**Hand-over after the visit to the café and hotel chain**

They want an indoor delivery robot that greets guests, shows advertisements, and carries drinks and small goods. It has a large front screen, a head screen, a cup tray and an open bin. Staff are short at peak hours, and guests should take their orders themselves.

- **Volume and cost:** 2,000 a year. Works cost at most 1,900 euros each, tooling included.
- **Size:** within 450 x 450 mm in plan and 1,250 mm high. It must turn round in a 700 mm passage. Two people lift it into a van, so 42 kg at most.
- **Load:** six cups on the tray, 5 kg in all, each 65 mm across at the foot and 72 mm at 55 mm up. 10 kg in the bin, including a carton of 220 x 170 mm.
- **Driving:** 1.2 m/s, and a stop within 0.7 m. Ramps of 5 degrees, door sills of 10 mm. It must find its way among chairs and table legs.
- **Safety:** a stop control in easy reach. It may not roll off a ramp when switched off, yet staff must be able to push it away with a flat battery.
- **Power:** 8 hours on a charge. Their docks have two contacts, 68 and 92 mm above the floor, giving 29.4 V and 6 A overnight, unattended. Plastic that holds live charging parts must be UL 94 V-0.
- **Screens:** front at least 16 inches, upright. Head at least 12 inches, with touch, and adjustable for seated or standing guests. It listens and speaks.
- **Surroundings:** spilt drinks and daily wiping.
- **Service:** battery changed on site within ten minutes.

We assemble in our own hall. Our regular suppliers cover castings, machining, tube work, plastics of all kinds, sheet metal, printing, extrusions, rubber, coating and electronics.

# The design

## What the brief asks of the wheels

I budget 35 kg empty, but size the drive for 38 kg, so 53 kg loaded.

- Ramp: 53 x 9.81 x sin 5° = 45 N.
- Starting uphill at 1.3 m/s²: 45 + 53 x 1.3 = 114 N. On 140 mm wheels that is 114 x 0.07 / 2 = 4 N m each.
- Stop from 1.2 m/s at 1.3 m/s²: 1.2² / 2.6 = 0.55 m.

A 5.5-inch hub motor rated at 5 N m, 9 N m at peak, covers this without gears, belts or separate wheel bearings. Each has a spring brake of 2.5 N m. The two hold 5 / 0.07 = 71 N without power, against the ramp's 45 N.

## Choices of layout

| Question | Chosen | Alternative, and why it loses |
|---|---|---|
| Drive axle | 90 mm ahead of centre, two casters behind | Axle at the centre: the 136 mm wide battery can't pass between axle clamps 100 mm apart, and the 141 mm left behind them is short of its 208 mm |
| Tray and bin | Open bay at the rear, behind a leaning column | Four corner posts: they stand round the cups, and the front screen still needs its own frame |
| Scanner | In a 33 mm slot between base and body | On the head: at 1,100 mm it looks over chairs and tables |
| Load path | Metal frame inside a plastic skin | Load-bearing skin: 50 N on the tray, 188 mm behind the uprights' middle, is a standing 9.4 N m, under which ABS creeps |
| Head tilt | Friction hinge, by hand | Motor: drive, encoder and wiring for a setting staff seldom change; the cost limit speaks against it |

## Keeping four wheels on the floor

The drive wheels are rigid. Each caster hangs on a steel arm that lets it drop 5 mm and rise 16 mm. Its spring gives 15.8 N/mm, is 72.5 mm long when free and 68 mm as fitted, so it carries about 71 N with the robot empty.

With the weight near the front axle, hard braking lifts the casters. I estimate the centre of mass 71 mm behind the axle and 265 mm high, which gives 9.81 x 71 / 265 = 2.6 m/s². The driver's ramp is therefore set to 1.3 m/s². The spring brakes close as a step, so an oil damper beside each arm slows the caster's drop. A roller sunk in the nose, 18 mm over the floor, catches a short shove, but not a steady push (below).

## A column that carries tray, screens and head

Four aluminium posts join base and body. On them stands a floor plate with two 20 x 40 mm slotted uprights, leaning 10 degrees and joined by three cross members. Slots let the screen's brackets be set before they are clamped.

The tray support is a 2.5 mm steel channel. With 50 N at the tray's rear edge, its two 15 mm cheeks alone see 50 x 164 / 187 mm³ = 44 MPa, against a yield strength of at least 140. Cups stand on the lower tray, and a plate 50 mm above it keeps them upright.

The front screen is a stock 18.5-inch panel, framed by two rails and two sills that back the glass. The head has a 13.3-inch touch panel. Its hinge holds 2.5 N m, so a finger at the top edge, 139 mm away, may press with 18 N before the head moves.

## Materials and processes at 2,000 a year

| Pieces | Material | Process | What it asks of the shape |
|---|---|---|---|
| Skirt, lid, pan, body shell, bin, lining, lower tray, deck cover | ABS | Injection moulding | Draft, even walls of 2.5 to 3.5 mm, slides for bay and grilles |
| Head bezel and cover | PC-ABS | Injection moulding | As above |
| Battery door with charging contacts | PC-ABS V0 | Injection moulding | V-0 is the brief's demand |
| Cup plate, board carrier | ABS | Milled from sheet | Flat, so no mould to pay for |
| Lower plate, yoke | Mild steel S235, 4 mm | Laser | Threads in the sheet |
| Head plate, display brackets | Aluminium 5052-H32 | Laser; the brackets folded | Inside radius of one thickness |
| Other plates, arms, brackets | Steel DC01 | Laser and fold; the stays stamped | Inside radius of one thickness |
| Posts, uprights, neck, display frame | Aluminium 6063-T6 | Extrude, saw, drill or tap | One section throughout; screw cores in posts and neck |
| Axle blocks and caps; pillars | Aluminium 6061-T6 | Mill; turn | Open groove; equal lengths |
| Seals, tapes | Foam | Steel-rule die | Flat outlines |

The body shell is one moulding, lowered over the frame. Front and rear halves would leave a further seam down both flanks for drinks and cleaner to enter.

## Power, and spilt drinks

I add up 82 W when driving loaded all the time. A pack of 25.2 V and 31.5 Ah holds 794 Wh, and nine tenths of it last 794 x 0.9 / 82 = 8.7 h.

The plate over battery and boards has no open hole above them; the scanner fills the one over the battery's front end. The lid's vents lie over closed metal, and the fan's opening is beside them. Foam seals close the scanner, neck and deck.

Cables cross the scanner slot inside the two rear posts: supply, stop and brake release on the left, data on the right. They climb between the uprights, and those for the head go up the hollow neck.

## Stopping it, and pushing it away

A latching stop button stands on the deck. One contact starts the driver's ramp; the other cuts the motor supply 1 s later. The ramp takes 1.2 / 1.3 = 0.92 s, so the brakes close on a standing robot if the driver starts it within 0.08 s, which has to be measured.

To push it, staff hold a button under the deck's rear edge, which lifts both brakes. A small reserve battery feeds it when the main pack is flat. Let go, and the brakes close.

## Assembly and service

1. Build the frame with its tray support aside, bolt it on the floor plate and add the screen brackets; lower the shell over them.
2. Fit screen, neck and deck, then looms, head, bin, lining and tray.
3. Bolt the base's upper plate, with scanner and lid, under the posts. Build the chassis aside and screw it under that plate; close the skirt.
4. Slide in the battery from behind.

Two screws open the battery door, two more free the pack.

## Check against the brief

| Target | Verdict |
|---|---|
| 450 x 450 x 1,250 mm | Met: 384 x 391 x 1,100; about 1,104 with the head tilted upright |
| Turn in 700 mm | Met: the tray's rear corners sweep 621 mm |
| 42 kg | 35 kg estimated; to be weighed |
| Six cups, carton | Met: 76 mm openings for 72 mm; flat bin floor about 242 x 188 mm for 220 x 170 |
| 5 and 10 kg | Tray support met at 44 of 140 MPa; the whole path to be tested |
| 1.2 m/s, stop in 0.7 m | Driven stop: 0.55 m, which leaves 0.15 / 1.2 = 0.12 s for scanner and driver to react; not shown until that delay is known. If power fails on a 5 degree descent, loaded, a stop from 1.2 m/s would take 1.2² / (2 x (71 - 45) / 53) = 1.5 m. So the navigation computer slows it to 0.5 m/s before descents, and holds that to their foot: 0.5² / (2 x 26 / 53) = 0.25 m, which leaves 0.45 m for weak brakes and for the time they take to close, in which the robot gains speed |
| Stop control in reach | Met: on the deck, about 840 mm up, within ISO 13850's 600 to 1,700 |
| 5 degree ramp, driving and switched off | Torque met: 4 of 5 N m; 71 against 45 N. Grip of the lightly loaded drive wheels doubtful: with the centre of mass about 300 mm up, a start at 1.3 m/s² leaves them 292 - 114 x 300 / 214 = 132 N and needs a coefficient of 114 / 132 = 0.86, more than wet floors give. Starts on ramps must be gentler, and tested |
| 10 mm sill | Missed from a standstill, to be tested rolling (below) |
| Pushed with a flat battery | To be tested |
| 8 hours | 8.7 h calculated with a new pack; to be tested. Aged below 92% of its capacity, it gives less than 8 h, so a larger pack or its change interval has to be worked out |
| Dock contacts, V-0 | Met: strips 12 mm high, in a V0 carrier. A full load lowers them by about 6 mm, which would take strips of 10 mm, centred at 68 and 92 mm, off the dock's contacts. They are therefore centred at 70.5 and 94.5 mm: the contacts meet them 2.5 mm below their middle with the robot empty, and about 3.5 mm above it fully loaded. That leaves 2.5 mm for tolerances, to be tried on their dock. A charge takes at least 31.5 / 6 = 5.3 h |
| Screens of 16 and 12 inches | Met: 18.5, and 13.3 with touch; the head's 8 degrees each way to be tried with guests |
| Finding its way; hearing and speech | To be tested |
| Spills and wiping | To be tested |
| Battery in ten minutes | Four screws; to be timed |
| 1,900 euros | Not costed; parts, tooling and assembly must be added up before release. Hand tilt, stock panels, gearless wheels and flat parts from sheet serve it |

Weak spots, of which the second must be mended, and the first too if its test fails:

- **Sills:** loaded, the two 50 mm casters carry about 228 N. Standing square against a 10 mm edge they need 228 x 20 / 15 = 304 N, and more as the push shifts load onto them, while both motors together push 2 x 7.4 / 0.07 = 211 N. At full speed there are 38 J to lift them, which takes only a few joules. The navigation computer must therefore approach sills moving. Stopped at one, it backs off and takes a run; if the test shows too little room for that, the casters need wheels of about 100 mm, and the base more height. The push then shifts 208 x 50 / 214 = 49 N onto them, so they need (228 + 49) x 30 / 40 = 208 N, just within what the motors push. That takes a grip of 208 / (292 - 49) = 0.86, so the size depends on what the tyres are found to hold.
- **Pushing against closed brakes:** missed. About 35 x 9.81 x 71 / 820 = 30 N at deck height lifts the empty robot's casters. Staff must hold the release button. Guests and children won't know of it, and little more force topples the robot over its roller, which by then stands 86 mm ahead of the centre of mass: 35 x 9.81 x 86 / 820 = 36 N. Nose and roller must reach further forward. All of the 59 mm left to 450 would make that 174 mm and 73 N; whether this is enough has to be worked out and tested, also at the foot of ramps. Sideways, about 35 x 9.81 x 126 / 820 = 53 N topples it whatever the nose, so a wider track has to be worked out too. The skirt has to grow with the roller, as a bare plate would be a shelf at ankle height.
- **Bay seam:** lining and bin meet the shell without a gasket, so the spill test must show where drink goes that seeps in there.
- **Scanner:** the four posts shade about a tenth of its circle. The software must remember what passes behind them, which the test among chairs has to cover.

To the buyer: the model that follows has neither the longer nose nor the wider track yet, and can't be released without them, because people could be hurt. The slower descent, the gentler start on ramps and the run at sills are up to the navigation computer's software, which isn't in the model.

design.py (build123d, millimetres) builds the pieces and their assembly, and ends with product, the parts list, where each made piece names the folder of its shop programs. Its other words: bodies: what moves as one, the first standing still; joins: how the copies of a body hold; joints: a tree, each at 0 in the pose drawn; holds_by: the pair that keeps a setting, or hand, or load; stops: copies that meet at the end of a range; loops: pins that close a linkage; rolls: how it runs on the floor; springs: their two ends; cables: drawn only; order: each copy with the way it comes from, and how far; show: about six seconds of the product at work; along: threaded on before the wire is fixed; carries: the load of its use; yearly: how many are made in a year; spec: the ratings, loads, sizes and flows of such a product; drives: what moves each axis; tools: tool points with their payload. Part 1 of 5:

FILE: design.py
"""Indoor delivery robot: two hub motors, sprung casters, lidar slot, C-shaped body, display, tray and tilting head."""

from functools import cache
from math import cos, exp, radians, sin, tan

from build123d import *


SIDES = (1, -1)  # left, right; the front is -y
UP = (Align.CENTER, Align.CENTER, Align.MIN)
DOWN = (Align.CENTER, Align.CENTER, Align.MAX)
FAR = 300  # past the robot's sides, for through cuts


def pair(*spots):
    """Each spot, and its mirror image on the right."""
    return [(side * x, *rest) for x, *rest in spots for side in SIDES]


def grid(dx, dy, x=0, y=0):
    """Four spots, dx by dy, about x and y."""
    return [(x + i * dx / 2, y + j * dy / 2) for j in SIDES for i in SIDES]


def slope(angle):
    return tan(radians(angle))


# Mouldings and sheet metal
SHELL_WALL, WALL, RIB, GAP, DRAFT, SHUT_OFF = 3, 2.5, 1.5, 0.4, 1, 5
BOSS_D, PILOT_D, BOSS_HOLE = 7.4, 2.8, 4.2  # for 3.5 thread-forming screws
SMALL_BOSS_D, SMALL_PILOT_D = 6.2, 2.3  # for 2.9 thread-forming screws
TINY_BOSS_D, TINY_PILOT_D, TINY_HOLE = 4.8, 1.7, 2.8  # for 2.2 thread-forming screws
WELL_D = 10  # recess for a screw head
THICK, PLATE, SHEET, STRIP, THIN = 4, 3, 2.5, 2, 1.5  # inside bend radius: one thickness
CLEAR = {3: 3.4, 4: 4.5, 5: 5.5, 6: 6.6}  # ISO 273, medium
PITCH = {3: 0.5, 4: 0.7, 5: 0.8, 6: 1.0}
CLINCH_HOLE = {3: 4.2, 4: 5.4}  # for self-clinching nuts
SINK_D = {3: 6.8, 4: 9}  # for ISO 10642 heads
M4_THREAD, M5_THREAD, M6_THREAD, EDGE = 13, 15, 15, 0.5  # depths of blind threads; chamfer on turned ends
DOWEL_D, DOWEL_L, DOWEL_HOLE, LEAD_IN = 4, 10, 4.1, 0.4  # ISO 2338 m6, pressed into a reamed hole; chamfer on what is pushed together

# Sockets on bought boards: width, depth, height
RJ45, HDMI, USB_A, RIBBON, COAXIAL = (16, 21, 13.5), (15, 11, 6), (14.5, 14, 7), (22, 5, 3), (3, 3, 3)
JST_XH = {poles: (2.5 * poles + 2.5, 9, 7) for poles in range(2, 10)}

# Plan of base and body: four corner rounds, joined by bowed sides
CORNER_R, BOW = 45, 12
BASE_X, BASE_Y = 132, 136  # centres of the corner rounds

# Skirt and lid
SKIRT_Z, LID_Z, SKIRT_CHAMFER, SKIRT_BLEND = 32, 154, 7, 2
SKIRT_TUCK = (4, 5.5, 23)  # how far side, front and rear draw in at the bottom
NICHE_W, NICHE_Y, NICHE_TOP = 160, 165, 138  # flat for the battery door
LOWER_Z, PILLAR_L, PILLAR_D = 40, 100, 16  # underside of the lower plate
BED_Z = LOWER_Z + THICK
UPPER_Z = BED_Z + PILLAR_L
POST_Z = UPPER_Z + PLATE
PILLARS = pair((86, -150), (162, -4), (79, 150))  # the battery slides out between the rear two
SKIRT_SCREWS = pair((86, -128), (164, 28), (39, 154))
LID_SCREWS = pair((50, -160), (160, 30), (36, 162))
VENT_Y, VENT_D, VENT_PITCH, VENT_COUNT = 78, 3.6, 7, (22, 14)

# Posts and lidar
POST_T = 20
FRONT_POST, FRONT_POST_W = (128, -137), 40
REAR_POST, REAR_POST_W = (112, 129), 58
POST_DUCT, POST_VOID, PLATE_DUCT, YOKE_DUCT, LEAD_HOLE, BUSH_WALL = (27, 15), (6, 12), (25, 13), (28, 14), 10, 0.7  # ways of the cables and their plugs
LIDAR_Y, LIDAR_D, LIDAR_H, LIDAR_HOLES = -70, 50, 41, 28
LIDAR_PLATE, LIDAR_PLATE_SCREWS, LIDAR_SEAL = (82, 42, 6), pair((34, LIDAR_Y)), (LIDAR_D - 3, 58, 4)

# Drive wheels
WHEEL_X, WHEEL_Y, WHEEL_D, WHEEL_W, HUB_D = 129, -90, 140, 44, 104
TYRE_R = 15
STATOR_D, STACK, TEETH, POLES = 84, 22, 18, 20
AXLE_Z = WHEEL_D / 2
AXLE_D, AXLE_FLATS, AXLE_END = 15, 12, 47
BRAKE_D, BRAKE_SPAN, BRAKE_DISC_D, BRAKE_DISC_SPAN, BRAKE_AIR, BRAKE_KEY = 66, (-43, -22.5), 56, (-27.5, -24.5), 0.1, (5, 4, 12)  # from the wheel's middle
CLAMP_X, CLAMP_W, CLAMP_L, CLAMP_R, CAP_H = 66, 32, 48, 3, 11
CLAMP_HOLES, CLAMP_DOWELS = grid(18, 32), [(0, 19), (0, -19)]
GROOVE_W, BLOCK_GROOVE, CAP_GROOVE = AXLE_D + 0.06, 8, 2  # the block's walls reach past the axle's middle; 2 stay open to the cap
BLOCK_Z, CAP_Z = AXLE_Z - AXLE_FLATS / 2 + BLOCK_GROOVE, AXLE_Z + AXLE_FLATS / 2 - CAP_GROOVE
BLOCK_H = BLOCK_Z - BED_Z

# The empty robot's casters lift at 2.6 m/s2, and it overbalances at 20 degrees
BRAKING, BRAKE_TORQUE = 1.3, 2.5  # m/s2 of the driver's steepest ramp, the stop button's too; N m of each spring brake, which gives 1.9 m/s2
ROLLER_AT, ROLLER_D, ROLLER_W, ROLLER_H = (0, -168), 20, 30, 22  # 18 over the floor, the anti-tip roller clears a sill of 15 and catches the nose at 14 degrees
ROLLER_PLATE, ROLLER_HOLES = (56, 26, 4), grid(45, 16)
ROLLER_Z = LOWER_Z - ROLLER_H + ROLLER_D / 2

# Casters on sprung arms
CASTER_X, CASTER_Y, CASTER_D, CASTER_W, TRAIL = 120, 106, 50, 20, 18
CASTER_H, CASTER_PLATE, CASTER_HOLES, CASTER_WELL_D = 68, 50, 36, 91
CASTER_SHIFT = 7.5  # the wheel moves back so far as its arm rises
ARM_W, ARM_H, PIVOT_Y, PIVOT_Z, STOP_PIN, PIN_D = 56, 36, 24, 83, (28, 8), 8
ARM_RANGE = (-3, 9)  # from the empty robot's ride the wheel drops 5 and rises 16; the whole payload takes 5
BUSH_D, BUSH_FLANGE_D, BUSH_FLANGE, ARM_PLAY = 10, 15, 1, 0.4
CLEVIS_W = ARM_W + 2 * (BUSH_FLANGE + ARM_PLAY + SHEET)
CLEVIS_HOLES, CLEVIS_DOWELS = grid(28, 32, y=13), [(0, 29), (0, -3)]
PIN_HEAD_D, PIN_HEAD, PIN_PLAY, PIN_GROOVE_D, PIN_GROOVE = 11, 2, 0.1, 7, 1  # groove for DIN 6799 7
PIN_GRIP = CLEVIS_W + 0.6
PIN_L = PIN_GRIP + 3.6
BUFFER_D, BUFFER_L = 12, CLEVIS_W - 2 * (SHEET + ARM_PLAY)  # a sleeve on the stop pin
SPRING_D, SPRING_WIRE, SPRING_COILS, SPRING_FREE = 24, 3.2, 7.5, 72.5
SEAT_D, SEAT_H, SPIGOT_D, SPIGOT_H = 25, 2.5, 16.5, 7
SPRING_Z = CASTER_H + PLATE + SEAT_H
SPRING_L = UPPER_Z - SEAT_H - SPRING_Z

# Dampers beside the arms. Each gives 1.3 N s/mm at its wheel, so that the casters stay down when the brakes close under way
DAMPER_TOP, DAMPER_FOOT = (56, 123), (112, PIVOT_Z)  # y and z of the eyes
DAMPER_D, DAMPER_ROD_D, DAMPER_SPAN, DAMPER_TUBE, DAMPER_PISTON = 12, 4, (59, 74), 50, (9, 4)
EYE_BORE, EYE_D, EYE_W, EYE_THREAD, EYE_UNDERCUT = 8, 14, 16, 11, (4.4, 2.5)  # for ISO 7379 shoulder screws 8 x 16
EYE_HOLE, EYE_WASHER, EYE_NUT = 6.1, (6.4, 12, 1.6), (10, 5.2)  # the sheet is clamped between an ISO 7089 washer under the shoulder and an ISO 4032 nut
DAMPER_WAY = Vector(0, *DAMPER_FOOT) - Vector(0, *DAMPER_TOP)
CHEEK_X = CASTER_X + ARM_W / 2
EYE_X = CHEEK_X + EYE_WASHER[2]
DAMPER_BRACKET, DAMPER_BRACKET_HOLES = (22, 30), [(14, 7.5), (14, -7.5)]

# Electrics in the base
BATTERY, BATTERY_Y, PAD, PAD_FREE = (136, 208, 60), 44, 2, 3
BATTERY_FRONT, BATTERY_REAR = (BATTERY_Y - k * BATTERY[1] / 2 for k in SIDES)
BATTERY_GRIP, BATTERY_LEAD = (56, 8, 22), (38, 22)  # on its rear face; the fuse lies opposite the lead
PAD_PLAN, PAD_X, PAD_Z, BATTERY_STOP = (18, 18, 3), 54.5, 92, (21, 24)
SHELF_Z = BED_Z + BATTERY[2] + 1
SHELF_SCREWS = pair((80, -26), (80, 38))
STANDOFF_D, STANDOFF_H = 4.2, 8
BOARD_Z = SHELF_Z + STANDOFF_H
PCB, PCB_R, PCB_HOLE, PLUG_H, MODULE_FEET, POLE_PITCH = 1.6, 3, 3.2, 7, 4, 5.08
MSTB = {poles: (POLE_PITCH * poles + 2, 12, PLUG_H) for poles in (2, 3, 4)}
POWER_BOARD, POWER_Y, POWER_SCREWS = (130, 96), 88, [(x, y) for x in (58, 0, -58) for y in (41, -41)]
POWER_PLUGS = {"battery": (BATTERY_LEAD[0], 48, 90, MSTB[3]), "door": (-36, 48, 90, MSTB[4]), "motors": (-65, 4, 180, MSTB[2]), "driver": (-65, -30, 180, JST_XH[3]),
               "release": (65, 30, 0, JST_XH[2]), "body": (65, 17, 0, MSTB[2]), "stop": (65, 0, 0, JST_XH[4]), "computer": (65, -22, 0, JST_XH[9])}  # x, y, the way each faces, and its kind
UPRIGHT_PLUGS = {"left brake": (46, -41), "right brake": (-46, -41), "reserve": (20, 37.5)}  # on the power board
RESERVE, RESERVE_AT, RESERVE_LUG, RESERVE_HOLES = (30, 96, 22), (-120, 25), 2.5, [(0, 54), (0, -54)]  # the brake release's own battery
COMPUTER, COMPUTER_Y, COMPUTER_HOLES = (120, 76, 15), 0, (110, 66)
COMPUTER_PLUGS = {"supply": (60, 15, 0, JST_XH[9]), "fan": (60, -6, 0, JST_XH[2]), "can": (60, -20, 0, JST_XH[3]), "lidar": (0, -38, -90, JST_XH[5]),
                  "network": (-60, 20, 180, RJ45), "camera": (-60, 0, 180, USB_A), "sensor": (-60, -20, 180, JST_XH[4])}
DRIVER, DRIVER_Y, DRIVER_HOLES = (130, 62, 28), -146, (118, 48)
DRIVER_PLUGS = {"left": (28, 20), "right": (-28, 20), "supply": (-45, 2), "stop": (-28, 2), "can": (45, 2)}
AIR_HOLES, AIR_HOLE_D = LIDAR_PLATE_SCREWS + pair((14, -95)), 22  # a driver reaches the lidar plate's screws through two of them
FAN, FAN_T, FAN_HOLES, FAN_AT = 60, 15, 50, (112, 56)  # beside the boards, so that what is spilt through the vents runs past them
CONTACT, CONTACT_PITCH, CONTACT_HOLES, CONTACT_SUNK = (56, 12, 5), 24, 24, 0.6
CONTACT_Y = -2.5  # the strips' middle lies above the dock's, as a full load lowers them by 6
CARRIER, CARRIER_Z, CARRIER_AT, CARRIER_SCREWS, DOORWAY = (152, 97, 32), 80, (0, -6.5), pair((20, CONTACT_Y)), (140, 87, 4)
TERMINALS, LUG_T, LUG_REACH, LUG_L = [(0, CONTACT_Y + k * CONTACT_PITCH / 2) for k in SIDES], 0.8, 5.2, 8
DOCK_Y = BATTERY_REAR + SHEET
DOCK = Pos(0, DOCK_Y, CARRIER_Z) * Rot(-90, 0, 0)  # z out of the skirt, y down
DOCK_SCREWS, EAR, DOCK_TABS, DOCK_WINDOW = pair((56, -36.5)), 16, (20, -20), (22, 28, 4)
SWITCH_AT, SWITCH_HOLE, SWITCH_WELL, SWITCH_DEPTH, SWITCH_TABS = (0, -33), (30, 11), (36, 18, 6), 30, 10

# Body
PAN_Z, BODY_Z = 187, 194
FLOOR_Z = BODY_Z - SHEET
POST_L = FLOOR_Z - POST_Z
LOFT_Z, LOFT_H = 184, 640
BODY_X, BODY_FRONT, BODY_REAR = 133, -143, 137  # corner centres at the foot of the loft
SIDE_LEAN, FRONT_LEAN, REAR_LEAN = 2.8, 8.3, 1.1
FOOT_TUCK, FOOT_EASE, SHOULDER_TUCK, SHOULDER_EASE, SHOULDER_R = 7, 45, 8, 26, 10
DECK_Z, DECK_SLOPE, BEVEL_BLEND = 820, 10, 14
DECK = Pos(0, 0, DECK_Z) * Rot(DECK_SLOPE, 0, 0)  # y runs back along the deck
SHELL_BOSSES = [(89, -177, -82), (175, -78, -7), (89, 177, 82)]  # x, y, and the way to the wall
SHELL_SCREWS = pair(*[b[:2] for b in SHELL_BOSSES])
SHELL_BOSS_H, SHELL_PILOTS = 34, (20, 30, 19)

# Front: display, chin and brow
GLASS_Y, GLASS_Z, LEAN = -173, 271, 10
COLUMN = Pos(0, GLASS_Y, GLASS_Z) * Rot(90 - LEAN, 0, 0)  # y runs up the glass, z out of it
GLASS = (273, 483, 2)  # over the frame's lip
GLASS_LIP, LIP_PROUD, GLASS_PLAY, FOAM_TAPE = 1.2, 0.4, 0.8, 1  # the lip guards the glass's edge; the tape takes up what frame and glass grow apart
FRONT_PANE = tuple(size - 2 * (GLASS_LIP + GLASS_PLAY) for size in GLASS[:2])
GLASS_SEAT = -GLASS[2] - FOAM_TAPE
LCD, LCD_BACK, LCD_HOLES, LCD_HOLE_Z = (254.6, 430.4, 10), -12, 340, 3.5  # a stock 18.5-inch panel with two M3 holes in each long edge
LCD_S, BRACKET_FACE = GLASS[1] / 2, LCD_BACK - 2 * STRIP
SILL_W, SILL_RIB, SILL_TONGUE, SECTION_R = (GLASS[1] - LCD[1]) / 2 - 0.5, 7, 5, 0.4  # the frame's bars over and under the panel
FASCIA_SEAL, FASCIA_SEAL_FREE, FASCIA_SEAL_FITTED = (254, 4, 1), 1.5, 1
CHIN_S, CHIN_R, CHIN_CORNER_S = -32, 58, -8
BROW_S, BROW, BROW_X, BROW_R = 501, 15, 108, 50
BROW_EDGE = GLASS[1] + 2 * GAP  # the brow goes in level, over the frame's lip
BROW_TIP = (COLUMN * Pos(0, BROW_S + BROW, BROW)).position
FACET = Pos(0, BROW_S) * Rot(45, 0, 0) * Pos(0, 9.2)  # the window under the brow, in the column's frame
CAMERA_WINDOW, SENSOR_WINDOW, SENSOR_S, PANE, WINDOW_CHAMFER = (75, 12), (32, 7.5), -23, 1, 0.8
CAMERA, CAMERA_HOLES, CAMERA_SET_BACK = (68, 14, 12), 45, 3.5
SENSOR, SENSOR_HOLES, SENSOR_SET_BACK, SENSOR_DIP = (34, 8, 20), 26, 5.6, 30  # it looks 20 degrees below level
SENSOR_SEAT = Pos(0, SENSOR_S) * Rot(SENSOR_DIP, 0, 0) * Pos(0, 0, -SENSOR_SET_BACK - SENSOR[2])

# Bay: the seam between black and white, lining and bin
SEAM_DEPTH, CEILING_DEPTH = 38.5, 53  # under the deck
WALL_Z, SEAM_Y, WALL_Y, WALL_LEAN = 712, -58, -37, 7
BAND_Z, BAND_FALL = 225, 3
SEAM_TOP_R, SEAM_FOOT_R, CEILING_R, LINING_EDGE_R = 72, 125, 55, 8
LINING_FOOT_R, LINING_FOOT_Z = 140, 205
LINING_WALL, LINING_PULL, LINING_DRAFT = 3.5, 50, 2
TONGUE, TONGUE_PLAY, TONGUE_LEAN = (10, 2.2, 10), 0.3, 12  # width, root and reach of the ribs that lap inside the shell
LINING = Rot(-90 - LINING_PULL, 0, 0)  # z is the mould's pull: back and down
BAY_WALL = Pos(0, WALL_Y, WALL_Z) * Rot(-90 - WALL_LEAN, 0, 0)  # z out of the wall, y down it
RIM_Z, RIM_FALL, RIM_R, BIN_TUCK = 302, 9, 5, 11
RIM = Pos(0, 0, RIM_Z) * Rot(-RIM_FALL, 0, 0)
BIN_WELL, BIN_Y, BIN_FLOOR_Z = (262, 208), 50, 228
BIN_SCREWS = pair((110, -20), (40, 135))
GRILLE_Y, GRILLE_W, GRILLE_SLOT, GRILLE_PITCH, GRILLE_BAR = 59, 58, 3.2, 6.4, 4
BIN_GRILLE_Z, BAND_GRILLE_Z = 229, 203.5

# Frame behind the display, in the column's frame
PROFILE, SLOT_W, SLOT_LIP, SLOT_DEPTH, SLOT_ROOM, PORT_D = 20, 6.2, 1.8, 6.1, 11, 4.2  # 20 x 40 T-slot section, slot 6
FRAME_X, FRAME_FRONT, FRAME_TOP = 70, -13, 520
FRONT_SLOT, REAR_SLOT = FRAME_FRONT - PROFILE / 2, FRAME_FRONT - 1.5 * PROFILE
FRAME_FOOT = (BODY_Z - GLASS_Z) / cos(radians(LEAN)) - (FRAME_FRONT - PROFILE) * slope(LEAN)
UPRIGHT_L, CROSS_L = FRAME_TOP - FRAME_FOOT, 2 * (FRAME_X - PROFILE)
CROSS_S = (-50, 130, 485)
CROSS_BOLTS = [[s + k * PROFILE / 2 for k in (-1, 1)] for s in CROSS_S]
FOOT_NUTS, TRAY_NUTS, TOP_NUTS, LCD_NUTS, STAY_NUTS = (-45, -5), (131, 191), (462, 505), (43, 424), (215, 383)  # in the rear slot
LINING_NUTS, LINING_X, WALL_STANDOFF = (81.5, 340), 132, 15  # stays for the lining's edges; the lower ones reach it with a standoff
FOOT_SCREWS, GUSSET_H, RAIL_H, RAIL_LEAD = pair(*[(85, y) for y in (-162, -100, 10, 95)]), 74, 28, (-45, 15)
CAMERA_NUTS, SENSOR_NUTS = pair((38, CROSS_BOLTS[2][1])), pair((20, CROSS_BOLTS[0][1]))
LCD_MID, FASCIA_SPAN, LCD_SPAN, LCD_X, SILL_X, BRACKET_TAB = 233.5, 521, 457, 100, 120, 48
STAY_X, STAY_W, STAY_REACH, STAY_PILOTS = 142.5, 24, 17, (23, 19)  # the bosses in the shell's pillars
STAY_END, STAY_LEG = STAY_X + 6.5, STAY_REACH + 7.5
STAYS = [Pos((COLUMN * Pos(0, s, REAR_SLOT)).position) * Rot(-90, 0, turn) * Pos(0, 0, -STAY_REACH) for turn in (0, 180) for s in STAY_NUTS]  # z points to the rear
STAY_SEATS = [stay * Pos(STAY_X, 0) for stay in STAYS]
LINING_STAYS = [Pos((COLUMN * Pos(0, s, REAR_SLOT)).position) * Rot(90 - lean, 0, turn) * Pos(0, 0, -STAY_REACH) for turn in (0, 180) for s, lean in zip(LINING_NUTS, (0, WALL_LEAN))]  # z points forward
LINING_SEATS = [stay * Pos(LINING_X, 0) * Rot(180, 0, 0) for stay in LINING_STAYS]
BOARD_CARRIER_T = 6
MODULE_SEAT = FRONT_SLOT - BOARD_CARRIER_T / 2
DISPLAY_BOARD, DISPLAY_BOARD_S = (84, 64, 14), 360
DISPLAY_PLUGS = {"supply": (-20, -32, -90, JST_XH[4]), "audio": (10, -32, -90, JST_XH[5]),
                 "video": (-5, 32, 90, HDMI), "head": (-22, 32, 90, JST_XH[2]), "lcd": (20, 32, 90, RIBBON)}
LCD_PLUG = (-20, 424)
AMPLIFIER, AMPLIFIER_S = (84, 44, 14), 225
AMPLIFIER_PLUGS = {"audio": (10, 22, 90, JST_XH[5]), "left": (-8, -22, -90, JST_XH[2]), "right": (8, -22, -90, JST_XH[2])}
TOP_PLATE_DEPTH, TOP_PLATE_Y, TOP_FLANGE = 22, (-76, 156), 22  # in the deck's frame
DECK_SCREWS, CEILING_SCREWS = pair((54, -8), (54, 145)), pair((52, 45), (52, 122))
STRAP_Y = CEILING_SCREWS[0][1]
STRAP_SCREWS, STRAP_W, SHELL_LUG = pair((122, STRAP_Y)), 20, (114, 130.5, 36)  # the lugs under the deck's ledge: from x, to x, width
SPEAKER, SPEAKER_HOLES, SPEAKER_X, SPEAKER_Z, SPEAKER_CAN = 52, 42, 170, 238, (50, 30)
SPEAKER_FEET = pair((152, GRILLE_Y - 32), (152, GRILLE_Y + 32))
CEILING_STANDOFF = CEILING_DEPTH - LINING_WALL - TOP_PLATE_DEPTH - SHEET

LOOM_Z, LOOM_DEPTH = 212, 41  # the cables' level under the bin, and under the deck

# Deck cover, in the deck's frame
COVER_PLAN, COVER_FRONT, COVER_BEVEL = (102, -36, 124, 28), -65, 25
LEDGE_W, LEDGE_TOP, DECK_TAPE = 5.6, -WALL - FOAM_TAPE, (1.5, 5.5)  # the shell's ledge under the cover, and the tape's edges, from the cover's outline inward
STOP_AT, STOP_WELL_D, STOP_WELL, STOP_D, STOP_HOLE, STOP_TRAVEL, STOP_L = (100, 124), 42, 9, 22, 16.2, 3, 30
STOP_GASKET, STOP_GASKET_FITTED = 1, 0.8
RELEASE_AT, RELEASE_L, RELEASE_TRAVEL = (0, 142), 19, 1.5  # the brake release lies under the fingers of a hand on the deck's rear edge
RELEASE_PLACE = DECK * Pos(*RELEASE_AT, -CEILING_DEPTH) * Rot(180, 0, 0)
MIC_Y, MIC_RING, MIC_COUNT, MIC_BOARD, MIC_BOARD_R, MIC_DEPTH = -12, 70, 6, 84, 20, 11
MIC_SCREWS, MIC_H, MIC_DUCT_D, MEMBRANE = pair((22, 0)), 1.25, 4.6, 0.2
MIC_GASKET, MIC_GASKET_FITTED, MIC_PORT = (MIC_RING - 9, MIC_RING + 9, 1.5), 1, 2
MIC_DUCT_H = MIC_DEPTH - MIC_H - MIC_GASKET_FITTED - MEMBRANE

# Tray
TRAY, TRAY_Y, TRAY_Z, TRAY_R = (280, 220, 12), 84, 469, 18
SPACERS, SPACER_D, SPACER_L, SPACER_THREAD = pair((120, 6), (120, 171)), 15, 50, 10
CUP_PLATE_T, CUP_PLATE_R, CUP_PLATE_EDGE, CUP_D = 5, TRAY_R + 4, 2, 76
CUPS = [(x, y) for x in (-84, 0, 84) for y in (46, 131)]
SUPPORT_H, SUPPORT_END = 15, 158
HAUNCH_H, HAUNCH_END = 40, 30
TRAY_SCREWS = pair((42, 6), (42, 89))
WALL_SCREWS = pair((45, 298))  # in the bay wall's frame

# Neck and head
NECK_Y, NECK_D, NECK_WALL, NECK_TOP, NECK_PORTS, NECK_SCREW_Z = 108, 46, 3, 949, 23, 863
COLLAR_D, COLLAR_TOP_D, COLLAR_H = 72, 62, 8
NECK_SEAM, NECK_SEAM_TURN = 1, 15  # a groove down each side, behind the screw
NECK_SEAL = (NECK_D - 2, 60, 4)
NECK_ON_DECK = NECK_Y / cos(radians(DECK_SLOPE))
COLLAR_SCREWS = pair((28, NECK_ON_DECK))
SOCKET, SOCKET_HOLES, NECK_BORE = (70, 50, 13), (54, 32), 22
SOCKET_SEAT, SOCKET_BORE = 5, 8
SOCKET_ON_PLATE = NECK_ON_DECK - TOP_PLATE_DEPTH * slope(DECK_SLOPE)
NECK_Z = (DECK * Pos(0, SOCKET_ON_PLATE, -TOP_PLATE_DEPTH)).position.Z + SOCKET[2]
NECK_CAP_H, NECK_CAP_SCREW, YOKE_REACH = 32, 12.5, 36
HEAD_Y, HEAD_Z, HEAD_LEAN, TILT = 39, 988, 26, 8
HEAD = Pos(0, HEAD_Y, HEAD_Z) * Rot(90 - HEAD_LEAN, 0, 0)  # y runs up the glass, z out of it
HEAD_W, HEAD_H, HEAD_R, BEZEL_T, HEAD_T, BEZEL_LIP, HEAD_GLASS_T = 340, 252, 32, 14, 20, 3.5, 1.5
BULGE_T, BULGE_W, BULGE_SPAN, BULGE_BLEND, STRIP_W, STRIP_END = 52, 322, (-73, 63), 3, 258, -118
HEAD_LCD, HEAD_SCREWS, TAPE = (306, 178, 5), grid(296, 202), 0.5
HEAD_OPENING, HEAD_OPENING_Y = (50, 60), -2
HEAD_PLATE, HEAD_PLATE_Y, HEAD_PLATE_BACK = (298, 110, 2), -5, -20
HEAD_PLATE_SCREWS = grid(274, 94, y=HEAD_PLATE_Y) + grid(76, 94, y=HEAD_PLATE_Y)
ANDROID, ANDROID_AT, HEAD_VENT_X = (96, 72, 18), (96, -11), 90
ANDROID_PLUGS = {"network": (30, -36, -90, RJ45), "video": (9, -36, -90, HDMI), "supply": (-7, -36, -90, JST_XH[2]), "microphones": (-22, -36, -90, JST_XH[6]),
                 "lcd": (-18, 36, 90, RIBBON), "left": (6, 36, 90, COAXIAL), "right": (26, 36, 90, COAXIAL)}
PLUG_NOTCH, PLUG_NOTCH_X = (72, 26, 4), 92  # it bares the sockets on the board's lower edge
TOP_NOTCH = (70, 64, 4)  # it bares those on the upper edge, for ribbon and antennas
HEAD_LCD_PLUG, RIBBON_FOLD, ANTENNAS = (114, 60), -95, pair((90, 104))
HINGE_AT, HINGE_W, HINGE_D, HINGE_T, HINGE_HOLES = (0, -13, -32), 38, 15, 4, (28, 22)  # in the head's frame
HINGE = (HEAD * Pos(HINGE_AT)).position


# ---------------------------------------------------------------- outer forms


def plan(x, front, rear, r):
    """The robot's plan: rounds of radius r about four corner centres, and a bowed side from each to the next."""
    centres = [(x, front), (x, rear), (-x, rear), (-x, front)]

    def on_round(k, angle):
        return Vector(centres[k % 4]) + Vector(0, -r).rotate(Axis.Z, 90 * k + angle)

    with BuildSketch() as sketch:
        with BuildLine():
            for k in range(4):
                corner = ThreePointArc(on_round(k, BOW), on_round(k, 45), on_round(k, 90 - BOW))
                TangentArc(corner @ 1, on_round(k + 1, BOW), tangent=corner % 1)
        make_face()
    return sketch.face()


def rounded(*corners):
    """A polygon of corners (u, v) or (u, v, radius)."""
    with BuildSketch() as sketch:
        with BuildLine():
            Polyline([c[:2] for c in corners], close=True)
        make_face()
        for u, v, radius in [c for c in corners if len(c) == 3]:
            fillet(sketch.vertices().sort_by_distance((u, v, 0))[0], radius)
    return sketch.face()


def across(profile, half=FAR):
    """A side view (y, z), drawn across the robot."""
    return Solid.extrude(Plane.YZ.offset(-half) * profile, (2 * half, 0, 0))


def taper(d, height, draft=DRAFT / 2):
    """A boss that stands on z = 0, with d at its free end."""
    return Solid.make_cone(d / 2 + height * slope(draft), d / 2, height)


def rib(length, height, root=RIB):
    """A drafted rib along x that stands on z = 0."""
    lean = height * slope(DRAFT * 0.6)
    return Solid.make_loft([Wire.make_rect(length, root), Pos(0, 0, height) * Wire.make_rect(length - 2 * lean, root - 2 * lean)], ruled=True)


def hanging(spots, z):
    """Places at height z whose own z points down."""
    return [Pos(x, y, z) * Rot(180, 0, 0) for x, y in spots]


def standing(spots, z):
    return [Pos(x, y, z) for x, y in spots]


def side_view(place):
    return place.position.Y, place.position.Z


def post_places(at):
    """Both posts of a pair, each along its diagonal."""
    return [Pos(x, y) * Rot(0, 0, 45 if x * y > 0 else -45) for x, y in pair(at)]


POSTS = [(place, width) for at, width in ((FRONT_POST, FRONT_POST_W), (REAR_POST, REAR_POST_W)) for place in post_places(at)]
POST_SCREWS = [tuple((place * Pos(k * (width - POST_T) / 2, 0)).position)[:2] for place, width in POSTS for k in SIDES]


def post_openings():
    with BuildSketch() as sketch:
        for place, width in POSTS:
            with Locations(place):
                SlotOverall(width + 3 * GAP, POST_T + 3 * GAP)
    return sketch.sketch


def grille(z, split_rows):
    """The speaker slots through both flanks, row by row from z upward."""
    half = (GRILLE_W - GRILLE_BAR) / 2
    with BuildPart() as slots:
        with BuildSketch(Plane.YZ):
            for row, is_split in enumerate(split_rows):
                with Locations(Pos(GRILLE_Y, z + row * GRILLE_PITCH) * Rot(0, 0, -BAND_FALL)):
                    with GridLocations(half + GRILLE_BAR, 0, 2 if is_split else 1, 1):
                        SlotOverall(half if is_split else GRILLE_W, GRILLE_SLOT)
        extrude(amount=FAR, both=True)
    return slots.part


def band_grille():
    return grille(BAND_GRILLE_Z, [True] * 3)


def bin_grille():
    return grille(BIN_GRILLE_Z, [row % 2 for row in range(7)])


def skirt_plan(z, inset):
    down = (LID_Z - z) / (LID_Z - SKIRT_Z)
    side, front, rear = (tuck * (0.35 * down + 0.65 * down**2) for tuck in SKIRT_TUCK)
    return plan(BASE_X - side, front - BASE_Y, BASE_Y - rear, CORNER_R - inset)


def niche(inset=0):
    """The flat at the back of the skirt that takes the battery door."""
    lean = (LID_Z - SKIRT_Z + 10) * slope(0.55) * bool(inset)
    sections = []
    for z, grow in ((SKIRT_Z - 5, inset + lean), (LID_Z + 5, inset)):
        half, y = NICHE_W / 2 + 0.85 * grow, NICHE_Y - grow
        sections.append(Pos(0, 0, z) * rounded((-half, y, 4 + inset), (half, y, 4 + inset), (half + 10, y + 50), (-half - 10, y + 50)).outer_wire())
    return Solid.make_loft(sections, ruled=True).split(Plane(Pos(0, NICHE_Y, NICHE_TOP + inset) * Rot(5, 0, 0)), Keep.BOTTOM)


@cache
def skirt_form(inset=0):
    low, high = SKIRT_Z + inset, LID_Z + inset
    with BuildPart() as form:
        loft([Pos(0, 0, z) * skirt_plan(z, inset) for z in (low, (low + high) / 2, high)])
        chamfer(form.faces().sort_by(Axis.Z)[0].edges(), SKIRT_CHAMFER - 0.6 * inset)
        add(niche(inset), mode=Mode.SUBTRACT)
    return form.part


@cache
def lid_form(inset=0):
    with BuildPart() as form:
        with BuildSketch(Plane.XY.offset(POST_Z + 1 - inset)):
            add(plan(BASE_X, -BASE_Y, BASE_Y - GAP, CORNER_R - SHELL_WALL - GAP - inset))
        extrude(amount=LID_Z - POST_Z - 1, taper=DRAFT)
    return form.part


@cache
def pan_form(inset=0):
    top, bottom = BODY_Z - GAP + inset, PAN_Z + inset
    with BuildPart() as form:
        loft([Pos(0, 0, z) * plan(BASE_X, -BASE_Y, BASE_Y, CORNER_R + 1 - (BODY_Z - z) - 1.4 * inset) for z in (bottom, top)], ruled=True)
    return form.part


def body_section(h, inset, rear_tuck=0):
    """The body's plan h above the foot of the loft; the sections tip until they lie along the deck."""
    shoulder = SHOULDER_TUCK * exp((h - LOFT_H) / SHOULDER_EASE)
    front = BODY_FRONT + h * slope(FRONT_LEAN) + FOOT_TUCK * exp(-h / FOOT_EASE) - shoulder
    section = plan(BODY_X - h * slope(SIDE_LEAN), front, BODY_REAR - h * slope(REAR_LEAN) - rear_tuck, CORNER_R - shoulder - inset)
    return Pos(0, 0, LOFT_Z + h) * Rot(DECK_SLOPE * (h / LOFT_H) ** 2, 0, 0) * section


def crossing(a, angle_a, b, angle_b):
    """Where two lines of a side view meet, each given by a point and its angle."""
    u, v = Vector(1, 0).rotate(Axis.Z, angle_a), Vector(1, 0).rotate(Axis.Z, angle_b)
    return tuple(Vector(a) + u * ((Vector(b) - Vector(a)).cross(v).Z / u.cross(v).Z))[:2]


def loft_rim(part, is_cap):
    """The edges at which a loft's flanks meet the plain faces that cap it."""
    flanks = [e for f in part.faces().filter_by(GeomType.BSPLINE) for e in f.edges()]
    caps = [f for f in part.faces() if f.geom_type != GeomType.BSPLINE and is_cap(f)]
    return [e for f in caps for e in f.edges() if any(e.is_same(other) for other in flanks)]


@cache
def body_form(inset=0):
    """The whole tapering body with deck, bevel and rounded shoulder, before display and bay are cut from it."""
    tip = (BROW_TIP.Y, BROW_TIP.Z - inset * 2**0.5)
    back = side_view(DECK * Pos(0, FAR, -inset))
    crease = crossing(tip, 45, back, DECK_SLOPE)
    with BuildPart() as form:
        loft([body_section(LOFT_H * k / 13, inset) for k in range(14)])
        add(across(rounded((tip[0] - 60, tip[1] - 60), (*crease, BEVEL_BLEND - inset), back, (-FAR, back[1]))), mode=Mode.SUBTRACT)
        fillet(loft_rim(form.part, lambda face: face.normal_at().Z > 0), SHOULDER_R - inset)
    return form.part


def bay_profile(depth, wall_y, top_r, gap=0):
    """The C of the bay in side view: under the deck, down the column, back along the band."""
    back, wall = side_view(DECK * Pos(0, FAR, -depth - gap)), (wall_y + gap, WALL_Z)
    band = (FAR, BAND_Z + gap - FAR * slope(BAND_FALL))
    top, foot = crossing(back, DECK_SLOPE, wall, 90 - WALL_LEAN), crossing(band, -BAND_FALL, wall, 90 - WALL_LEAN)
    return rounded(back, (*top, top_r - gap), (*foot, SEAM_FOOT_R - gap), band)


def bay(gap=0):
    """All that lies on the white side of the seam."""
    return across(bay_profile(SEAM_DEPTH, SEAM_Y, SEAM_TOP_R, gap))


def scoop(depth=0):
    """What the flat front takes off the body, from the chin to the brow, in the column's frame."""
    bend, reach = BROW_S + depth * slope(22.5), 3 * BROW
    knee = CHIN_S - (CHIN_R + depth) * slope(22.5)
    return across(rounded((knee - reach, reach - depth), (knee, -depth, CHIN_R + depth), (bend, -depth), (bend + reach, reach - depth)))


def front_opening(gap=0, behind=24):
    """The opening for chin, glass and brow, in the column's frame; it is drawn out level."""
    half, r, top = GLASS[0] / 2 + GAP - gap, CORNER_R - gap, BROW_S + BROW - gap
    with BuildPart() as opening:
        with BuildSketch(Plane((0, (behind + BROW / 2) * slope(LEAN), -behind))):
            with BuildLine():
                corner = CenterArc((half - r, CHIN_CORNER_S), r, 0, BOW - 90)
                flank = Line(corner @ 0, (half, BROW_S - gap))
                arch = RadiusArc(flank @ 1, (BROW_X, top), -BROW_R)
                Line(arch @ 1, (0, top))
                mirror(about=Plane.YZ)
                TangentArc(corner @ 1, (-(corner @ 1).X, (corner @ 1).Y), tangent=corner % 1)
            make_face()
        extrude(amount=FAR, dir=(0, -sin(radians(LEAN)), cos(radians(LEAN))))
    return opening.part


def cover_plan(gap=0):
    """The deck cover's outline."""
    x, front, rear, r = COVER_PLAN
    with BuildSketch() as sketch:
        add(plan(x, front, rear, r + gap))
        with Locations((0, COVER_FRONT - gap)):
            Rectangle(2 * FAR, FAR, align=(Align.CENTER, Align.MAX), mode=Mode.SUBTRACT)
    return sketch.face()


def cover_bevel(gap, level, low, high):
    """The deck cover's outline from low to high, flaring upward; at that level it is wider by gap all round."""
    return Solid.extrude_taper(Pos(0, 0, low) * cover_plan(gap - (level - low) * slope(COVER_BEVEL)), (0, 0, high - low), -COVER_BEVEL)


def cover_opening(grow=0):
    """The rebate for the deck cover, and the opening inside its ledge."""
    with BuildPart() as opening:
        add(cover_bevel(GAP + grow, 0, LEDGE_TOP - grow, 1))
        add(cover_bevel(grow - LEDGE_W, LEDGE_TOP, LEDGE_TOP - WALL - 0.5, LEDGE_TOP + 1))
    return DECK * opening.part


def cover_ledge():
    return DECK * cover_bevel(GAP, LEDGE_TOP - WALL, LEDGE_TOP - WALL, -SHELL_WALL / 2)


@cache
def seam_points():
    """Points along the seam on the left flank, from below the bin's rim to the middle of the deck's rear edge."""
    path = Wire(bay_profile(SEAM_DEPTH, SEAM_Y, SEAM_TOP_R).edges().sort_by(Axis.X)[:-1])
    x, _, y, _ = COVER_PLAN
    side = sorted((p for p in (path @ (k / 44) for k in range(45)) if p.Y > GLASS_Z and p.X < y - 10), key=lambda p: p.Y)
    rays = [Axis((0, p.X, p.Y), (1, 0, 0)) for p in side]
    rays += [Axis.X.located(DECK * Pos(x, y, -SEAM_DEPTH) * Rot(0, 0, turn)) for turn in range(0, 91, 15)]
    rays += [Axis.Y.located(DECK * Pos(x * k / 4, y, -SEAM_DEPTH)) for k in (3, 2, 1, 0)]
    skin = body_form()
    return [max((p for p, _ in skin.find_intersection_points(ray)), key=ray.direction.dot) for ray in rays]


def bay_room(inset=0):
    """The free room of the bay, behind the lining's wall and under its ceiling."""
    back, wall, foot = side_view(DECK * Pos(0, 2 * FAR, inset - CEILING_DEPTH)), side_view(BAY_WALL * Pos(0, 0, -inset)), (2 * FAR, LINING_FOOT_Z - inset)
    top, knee = crossing(back, DECK_SLOPE, wall, 90 - WALL_LEAN), crossing(foot, 0, wall, 90 - WALL_LEAN)
    return across(rounded(back, (*top, CEILING_R + inset), (*knee, LINING_FOOT_R + inset), foot))


@cache
def lining_form(inset=0):
    """The lining as a solid: its rim runs from the seam along the mould's pull, and rounds into wall and ceiling."""
    left = [(LINING.inverse() * Pos(p)).position for p in seam_points()]
    seam = left + [Vector(-p.X, p.Y, p.Z) for p in left[-2::-1]]
    flat = [Vector(p.X, p.Y) for p in seam]
    run = [sum((b - a).length for a, b in zip(flat[:k], flat[1:])) for k in range(len(flat))]
    guide = Edge.make_spline(flat, parameters=run)
    inward = [guide.tangent_at(p).rotate(Axis.Z, -90) for p in flat]
    sections = []
    for z in (min(p.Z for p in seam) - 20 - inset, max(p.Z for p in seam) + 60):
        points = [Vector(p.X, p.Y, z) + n * (inset + (z - p.Z) * slope(LINING_DRAFT)) for p, n in zip(seam, inward)]
        sections.append(Face(Wire([Edge.make_spline(points, parameters=run), Edge.make_line(points[-1], points[0])])))
    with BuildPart() as form:
        loft([LINING * section for section in sections], ruled=True)
        split(bisect_by=Plane(RIM).offset(-10))
        add(bay_room(inset), mode=Mode.SUBTRACT)
        fillet(loft_rim(form.part, lambda face: face.normal_at().Y > 0), LINING_EDGE_R - inset)
    return form.part


def bin_well(inset=0):
    with BuildPart() as well:
        with BuildSketch(Plane.XY.offset(RIM_Z + 30)):
            with Locations((0, BIN_Y)):
                RectangleRounded(BIN_WELL[0] + 8 + 2 * inset, BIN_WELL[1] + 8 + 2 * inset, 36 + inset)
        extrude(amount=BIN_FLOOR_Z - inset - RIM_Z - 30, taper=2)
        fillet(well.faces().sort_by(Axis.Z)[0].edges(), 10 + inset)
    return well.part


@cache
def bin_form(inset=0):
    """The bin as a solid: the body's flanks up to the falling rim, less the well."""
    with BuildPart() as form:
        loft([body_section(h - inset, inset, BIN_TUCK * ((h - 20) / 80) ** 2) for h in (15, 45, 75, 105, 135, 165)])
        split(bisect_by=Plane(RIM).offset(-inset), keep=Keep.BOTTOM)
        fillet(loft_rim(form.part, lambda face: face.normal_at().Z > 0), RIM_R - inset)
        add(bin_well(inset), mode=Mode.SUBTRACT)
        fillet(form.faces().filter_by(Plane(RIM)).sort_by(SortBy.AREA)[-1].inner_wires()[0].edges(), RIM_R - inset)
    return form.part


@cache
def tray_form(inset=0):
    with BuildPart() as form:
        with BuildSketch(Plane.XY.offset(-inset)):
            with Locations((0, TRAY_Y)):
                RectangleRounded(TRAY[0] - 2 * inset, TRAY[1] - 2 * inset, TRAY_R - inset)
        extrude(amount=TRAY[2], taper=DRAFT)
    return form.part


@cache
def head_back_form(inset=0):
    """The head's rear cover as a solid: a thin rim, and the bulge with the strip under it."""
    wide, narrow = BULGE_W / 2 - inset, STRIP_W / 2 - inset
    low, high, end = BULGE_SPAN[0] + inset, BULGE_SPAN[1] - inset, STRIP_END + inset
    left = [(narrow, end, 16 - inset), (narrow, low, 6 + inset), (wide, low, 22 - inset), (wide, high, 22 - inset)]
    with BuildPart() as form:
        with BuildSketch(Plane.XY.offset(inset - BEZEL_T)):
            RectangleRounded(HEAD_W - 2 * inset, HEAD_H - 2 * inset, HEAD_R - inset)
        extrude(amount=BEZEL_T - HEAD_T, taper=3)
        fillet(form.faces().sort_by(Axis.Z)[0].edges(), 4 - inset)
        bulge = rounded(*left, *[(-x, y, r) for x, y, r in left[::-1]])
        extrude(Pos(0, 0, inset - HEAD_T) * Rot(0, 180, 0) * bulge, BULGE_T - HEAD_T, dir=(0, 0, -1), taper=3)
        fillet(form.faces().sort_by(Axis.Z)[0].edges(), 7 - inset)
        fillet(form.faces().filter_by(Plane.XY).sort_by(Axis.Z)[1].inner_wires()[0].edges(), BULGE_BLEND + inset)
    return form.part


@cache
def collar_form(inset=0):
    with BuildPart() as form:
        with Locations((0, NECK_ON_DECK)):
            Cone(COLLAR_D / 2 + 1 - 1.2 * inset, COLLAR_TOP_D / 2 - 0.6 * inset, COLLAR_H - inset, align=UP)
            Cylinder(COLLAR_D / 2 - inset, COLLAR_H, align=UP, mode=Mode.INTERSECT)
    return form.part


@cache
def neck_cap_form(inset=0):
    with BuildPart() as form:
        with BuildSketch(Plane.XY.offset(-inset)):
            with Locations((0, -NECK_D / 2)):
                SlotCenterToCenter(NECK_D, NECK_D - 2 * inset, rotation=90)
        extrude(amount=NECK_CAP_H, taper=DRAFT)
        fillet(form.faces().sort_by(Axis.Z)[-1].edges(), 4 - inset)
    return form.part

# ---------------------------------------------------------------- mouldings


def make_skirt():
    with BuildPart() as skirt:
        add(skirt_form())
        fillet(skirt.faces().sort_by(Axis.Z)[-1].edges(), SKIRT_BLEND)
        add(skirt_form(SHELL_WALL), mode=Mode.SUBTRACT)
        with Locations(standing(SKIRT_SCREWS, SKIRT_Z)):
            add(taper(WELL_D + 2 * WALL, LOWER_Z - SKIRT_Z, 2))
            add(taper(WELL_D, LOWER_Z - SKIRT_Z - WALL, 2), mode=Mode.SUBTRACT)
        with BuildSketch(Plane.XY.offset(SKIRT_Z)):
            with Locations(pair((WHEEL_X, WHEEL_Y))):
                RectangleRounded(WHEEL_W + 8, WHEEL_D - 8, 10)
            with Locations(pair((CASTER_X, CASTER_Y + CASTER_SHIFT / 2))):
                SlotCenterToCenter(CASTER_SHIFT, CASTER_WELL_D, rotation=90)
            with Locations(ROLLER_AT):
                RectangleRounded(ROLLER_PLATE[0] + 2, ROLLER_D + 1, 10)
            with Locations(SKIRT_SCREWS):
                Circle(CLEAR[5] / 2)
            with Locations((0, WHEEL_Y)), GridLocations(10, 0, 11, 1):  # air inlet
                SlotOverall(40, 4, rotation=90)
        extrude(amount=BED_Z - SKIRT_Z, mode=Mode.SUBTRACT)
        add(niche_holes(), mode=Mode.SUBTRACT)
    return skirt.part


def niche_holes():
    """The doorway that the contact carrier covers; the battery passes it."""
    with BuildPart() as holes:
        with BuildSketch(Plane(DOCK).offset(NICHE_Y - DOCK_Y)):
            with Locations(CARRIER_AT):
                RectangleRounded(*DOORWAY)
        extrude(amount=8, both=True)
    return holes.part


def make_base_lid():
    with BuildPart() as lid:
        add(lid_form())
        add(lid_form(WALL), mode=Mode.SUBTRACT)
        with Locations(hanging(LID_SCREWS, LID_Z - WALL)):
            add(taper(TINY_BOSS_D, LID_Z - WALL - POST_Z, DRAFT))
        with Locations(standing(LID_SCREWS, POST_Z)):
            Cylinder(TINY_PILOT_D / 2, LID_Z - RIB - POST_Z, align=UP, mode=Mode.SUBTRACT)
        with BuildSketch(Plane.XY.offset(POST_Z)):
            add(post_openings())
            with Locations((0, LIDAR_Y)):
                Circle(LIDAR_D / 2 + 2 * GAP)
            with Locations((0, VENT_Y)), GridLocations(VENT_PITCH, VENT_PITCH, *VENT_COUNT):
                Circle(VENT_D / 2)
        extrude(amount=LID_Z - POST_Z, mode=Mode.SUBTRACT)
    return lid.part


def pan_recesses(inset=0):
    """The screw recesses under the body; those at the rim run out through the chamfer."""
    with BuildPart() as recesses:
        with BuildSketch(Plane.XY.offset(PAN_Z - 1)):
            with Locations([Pos(x, y) * Rot(0, 0, way) * Pos(3, 0) for x, y, way in SHELL_BOSSES]):
                SlotCenterToCenter(6, WELL_D + 2 * inset)
            mirror(about=Plane.YZ)
            with Locations(BIN_SCREWS):
                Circle(WELL_D / 2 + inset)
        extrude(amount=FLOOR_Z - RIB - PAN_Z + 1 + inset, taper=2)
    return recesses.part


def make_floor_pan():
    with BuildPart() as pan:
        add(pan_form())
        add(pan_form(WALL) - pan_recesses(RIB), mode=Mode.SUBTRACT)
        add(pan_recesses(), mode=Mode.SUBTRACT)
        with BuildSketch(Plane.XY.offset(PAN_Z)):
            add(post_openings())
            with Locations(SHELL_SCREWS + BIN_SCREWS):
                Circle(CLEAR[4] / 2)
        extrude(amount=FLOOR_Z - PAN_Z, mode=Mode.SUBTRACT)
    return pan.part


def lug_pocket(half):
    """The room over the left lug's foot, which opens upward through the deck; in the deck's frame."""
    (toe, heel, _), floor = SHELL_LUG, SHEET + SHELL_WALL - TOP_PLATE_DEPTH
    return Solid.extrude(Plane.XZ.offset(half - STRAP_Y) * rounded((toe - 1, floor), (heel - 0.5, floor, 1), (heel, 1), (toe - 1 - (1 - floor) * slope(SHUT_OFF), 1)), (0, 2 * half, 0))


def shell_lugs():
    """They hang from the deck's ledge, and are screwed down on the shoulder strap."""
    (toe, heel, width), seat, root = SHELL_LUG, SHEET - TOP_PLATE_DEPTH, LEDGE_TOP - 1
    with BuildPart() as lugs:
        for z in (seat, root):
            grow, spread = (z - seat) * slope(DRAFT), (z - seat) * slope(SHUT_OFF)
            with BuildSketch(Plane.XY.offset(z)), Locations((toe - grow, STRAP_Y + (z - seat) * slope(DECK_SLOPE))):
                Rectangle(heel + SHELL_WALL - toe + 2 * grow, width + 2 * spread, align=(Align.MIN, Align.CENTER))
        loft(ruled=True)
        add(lug_pocket(width), mode=Mode.SUBTRACT)
        with Locations(Pos(*STRAP_SCREWS[0], seat + SHELL_WALL / 2) * Rot(-DECK_SLOPE, 0, 0)):
            Cone(CLEAR[5] / 2 + 0.1, CLEAR[5] / 2 - 0.1, 2 * SHELL_WALL, mode=Mode.SUBTRACT)
        mirror(about=Plane.YZ)
    return DECK * lugs.part


def make_body_shell():
    ways = [turn for *_, way in SHELL_BOSSES for turn in (way, 180 - way)]
    with BuildPart() as room:
        add(body_form(SHELL_WALL))
        with Locations([Pos(x, y, BODY_Z + SHELL_BOSS_H) * Rot(0, 0, way) * Rot(180, 0, 0) for (x, y), way in zip(SHELL_SCREWS, ways)]):
            add(taper(BOSS_D, SHELL_BOSS_H) + Pos(9, 0) * rib(14, SHELL_BOSS_H - 1, 2.2), mode=Mode.SUBTRACT)
        with Locations(STAY_SEATS), Locations((0, 0, -SHELL_BOSS_H)):
            add(taper(BOSS_D, SHELL_BOSS_H), mode=Mode.SUBTRACT)
        add(cover_ledge() + shell_lugs(), mode=Mode.SUBTRACT)
    with BuildPart() as shell:
        add(body_form())
        split(bisect_by=Plane.XY.offset(BODY_Z))
        add(room.part, mode=Mode.SUBTRACT)
        add(bay(), mode=Mode.SUBTRACT)
        add(COLUMN * front_opening(), mode=Mode.SUBTRACT)
        with Locations(COLUMN * Pos(0, LCD_MID, 2 * GAP)):  # flat beside the glass
            Box(2 * FAR, FASCIA_SPAN, BROW, align=UP, mode=Mode.SUBTRACT)
        add(cover_opening(), mode=Mode.SUBTRACT)
        add(band_grille(), mode=Mode.SUBTRACT)
        for (x, y, _), depth in zip(SHELL_BOSSES, SHELL_PILOTS):
            with Locations(standing(pair((x, y)), BODY_Z)):
                Cylinder(PILOT_D / 2, depth, align=UP, mode=Mode.SUBTRACT)
        for seat, depth in zip(STAY_SEATS, 2 * STAY_PILOTS):
            with Locations(seat):
                Cylinder(PILOT_D / 2, depth, align=DOWN, mode=Mode.SUBTRACT)
    return shell.part


FASCIA_SCREWS = grid(2 * LCD_X, FASCIA_SPAN, y=LCD_MID)


def fascia(low, high, window_at, window, ledge):
    """The front's skin from low to high along the column, with two bosses and the chamfered rebate for a sensor's window."""
    with BuildPart() as panel:
        add(scoop(WALL))
        add(scoop(), mode=Mode.SUBTRACT)
        add(front_opening(GAP), mode=Mode.INTERSECT)
        with Locations((0, (low + high) / 2)):
            Box(FAR, high - low, 2 * (BROW - 2.2), mode=Mode.INTERSECT)
        for x, s in [spot for spot in FASCIA_SCREWS if low < spot[1] < high]:
            with Locations(hanging([(x, s)], -WALL)):
                add(taper(SMALL_BOSS_D, -BRACKET_FACE - WALL))
                add(taper(SMALL_PILOT_D + 0.1, -BRACKET_FACE - WALL, -0.6), mode=Mode.SUBTRACT)
        seat = Plane(window_at).offset(-PANE - GAP)
        for length, width, depth in ((*window, WALL), (window[0] - 8, window[1] - 2 * ledge, -WALL)):
            for plane, draft in ((seat, 0), (Plane(Pos(0, 0, depth) * seat.location), 0.2)):
                with BuildSketch(plane):
                    SlotOverall(length + draft, width + draft)
            loft(ruled=True, mode=Mode.SUBTRACT)
        with BuildSketch(Plane(window_at).offset(-WINDOW_CHAMFER)):
            SlotOverall(*window)
        extrude(amount=WINDOW_CHAMFER + GAP, taper=-45 - DRAFT, mode=Mode.SUBTRACT)
    return panel.part


def make_chin_fascia():
    return fascia(-FAR, -GAP, Pos(0, SENSOR_S), SENSOR_WINDOW, ledge=1)


def make_brow_fascia():
    return fascia(BROW_EDGE, 2 * FAR, FACET, CAMERA_WINDOW, ledge=2)


def stop_well(inset=0):
    return Pos(*STOP_AT, -STOP_WELL - inset) * Solid.make_cone(STOP_WELL_D / 2 - 4 + 0.6 * inset, STOP_WELL_D / 2 + 0.6 * inset, STOP_WELL)


def neck_opening(gap):
    """The neck's way through deck cover and collar, which slope against it."""
    with BuildSketch() as sketch:
        with Locations((0, NECK_ON_DECK)):
            Ellipse(NECK_D / 2 + gap, NECK_D / 2 / cos(radians(DECK_SLOPE)) + gap + 0.2)
    return sketch.face()


def make_deck_cover():
    boss_h = TOP_PLATE_DEPTH - WALL
    (x, front), _, (_, rear), _ = DECK_SCREWS
    with BuildPart() as cover:
        extrude(Rot(0, 180, 0) * cover_plan(), WALL, dir=(0, 0, -1), taper=COVER_BEVEL)
        add(stop_well(WALL))
        add(stop_well(), mode=Mode.SUBTRACT)
        with Locations([place * Rot(0, 0, 90) for place in hanging(pair((x, (front + rear) / 2)), -WALL)]):
            add(rib(rear - front, 7))
        with Locations(hanging([(0, 55)], -WALL)):
            add(rib(250, 6))
        with Locations(hanging(DECK_SCREWS, -WALL)):
            add(taper(BOSS_D, boss_h))
            Cylinder(PILOT_D / 2, boss_h, align=UP, mode=Mode.SUBTRACT)
        with Locations((0, MIC_Y)), Locations(hanging(MIC_SCREWS, -WALL)):
            add(taper(SMALL_BOSS_D, MIC_DEPTH - WALL))
            Cylinder(SMALL_PILOT_D / 2, MIC_DEPTH, align=UP, mode=Mode.SUBTRACT)
        with Locations(hanging([(0, MIC_Y)], 0)), PolarLocations(MIC_RING / 2, MIC_COUNT):  # a sound duct down to each microphone
            add(taper(MIC_DUCT_D, MIC_DUCT_H))
            add(taper(1.8, MIC_DUCT_H, -DRAFT), mode=Mode.SUBTRACT)
        with BuildSketch():
            add(neck_opening(1))
            with Locations(STOP_AT):
                Circle(STOP_HOLE / 2)
            with Locations(COLLAR_SCREWS):
                Circle(TINY_HOLE / 2)
        extrude(amount=-STOP_WELL - WALL, mode=Mode.SUBTRACT)
    return cover.part


def make_neck_collar():
    with BuildPart() as collar:
        add(collar_form())
        fillet(collar.faces().sort_by(Axis.Z)[-1].edges(), 2)
        with BuildPart(mode=Mode.SUBTRACT):
            add(collar_form(RIB))
            with Locations(hanging(COLLAR_SCREWS, COLLAR_H)):
                add(taper(TINY_BOSS_D, COLLAR_H), mode=Mode.SUBTRACT)
        with Locations(COLLAR_SCREWS):
            Cylinder(TINY_PILOT_D / 2, COLLAR_H - RIB, align=UP, mode=Mode.SUBTRACT)
        extrude(Pos(0, (COLLAR_H - RIB / 2) * slope(DECK_SLOPE)) * neck_opening(GAP), COLLAR_H, mode=Mode.SUBTRACT)
    return collar.part


def support_slot():
    """The tray support's way through the lining."""
    return Pos(-FRAME_X - SHEET - 1, -FAR / 2, TRAY_Z - HAUNCH_H - 1) * Solid.make_box(2 * (FRAME_X + SHEET + 1), FAR / 2, HAUNCH_H + 2)


LINING_SCREWS = [BAY_WALL * Pos(spot) for spot in WALL_SCREWS] + [DECK * place for place in hanging(CEILING_SCREWS, -CEILING_DEPTH)]
LINING_SCREWS += [seat * Pos(0, 0, LINING_WALL + lift) for seat, lift in zip(LINING_SEATS, 2 * (WALL_STANDOFF, 0))]


def lining_tongues():
    """Ribs in the lining's rim that reach past the seam and lap inside the shell, so that both edges stay in line."""
    width, root, reach = TONGUE
    with BuildPart() as tongue:
        for z, back in ((-reach, reach * slope(TONGUE_LEAN)), (0, 0), (3 * reach, 0)):
            with BuildSketch(Plane.XY.offset(z)), Locations((-SHELL_WALL - TONGUE_PLAY - back, 0)):
                Rectangle(width - back + z * slope(DRAFT), root - (3 * reach - z) * slope(DRAFT), align=(Align.MAX, Align.CENTER))
        loft(ruled=True)
    with BuildPart() as tongues:
        with Locations([Pos(p) * LINING for p in seam_points() if p.Z > LINING_FOOT_Z + LINING_FOOT_R and p.Y < STRAP_Y][1::3]):
            add(tongue.part)
        mirror(about=Plane.YZ)
    return tongues.part


def make_bay_lining(drilled=True):
    to_mould, tongues = LINING.inverse(), lining_tongues()
    with BuildPart() as lining:
        add(to_mould * lining_form())
        split(bisect_by=Plane(to_mould * RIM).offset(GAP))
        add(to_mould * (bay(GAP) + tongues), mode=Mode.INTERSECT)
        add(to_mould * (lining_form(LINING_WALL) - tongues), mode=Mode.SUBTRACT)
        split(bisect_by=Plane.XY.offset(lining.vertices().sort_by(Axis.Z)[-1].Z - 1.6), keep=Keep.BOTTOM)  # a land on the lower edge
        add(to_mould * support_slot(), mode=Mode.SUBTRACT)
        if drilled:
            with Locations([to_mould * place for place in LINING_SCREWS]):
                Cylinder(CLEAR[5] / 2, 4 * WALL, mode=Mode.SUBTRACT)
            with Locations(to_mould * RELEASE_PLACE):
                Cylinder(STOP_HOLE / 2, 4 * WALL, mode=Mode.SUBTRACT)
    return lining.part
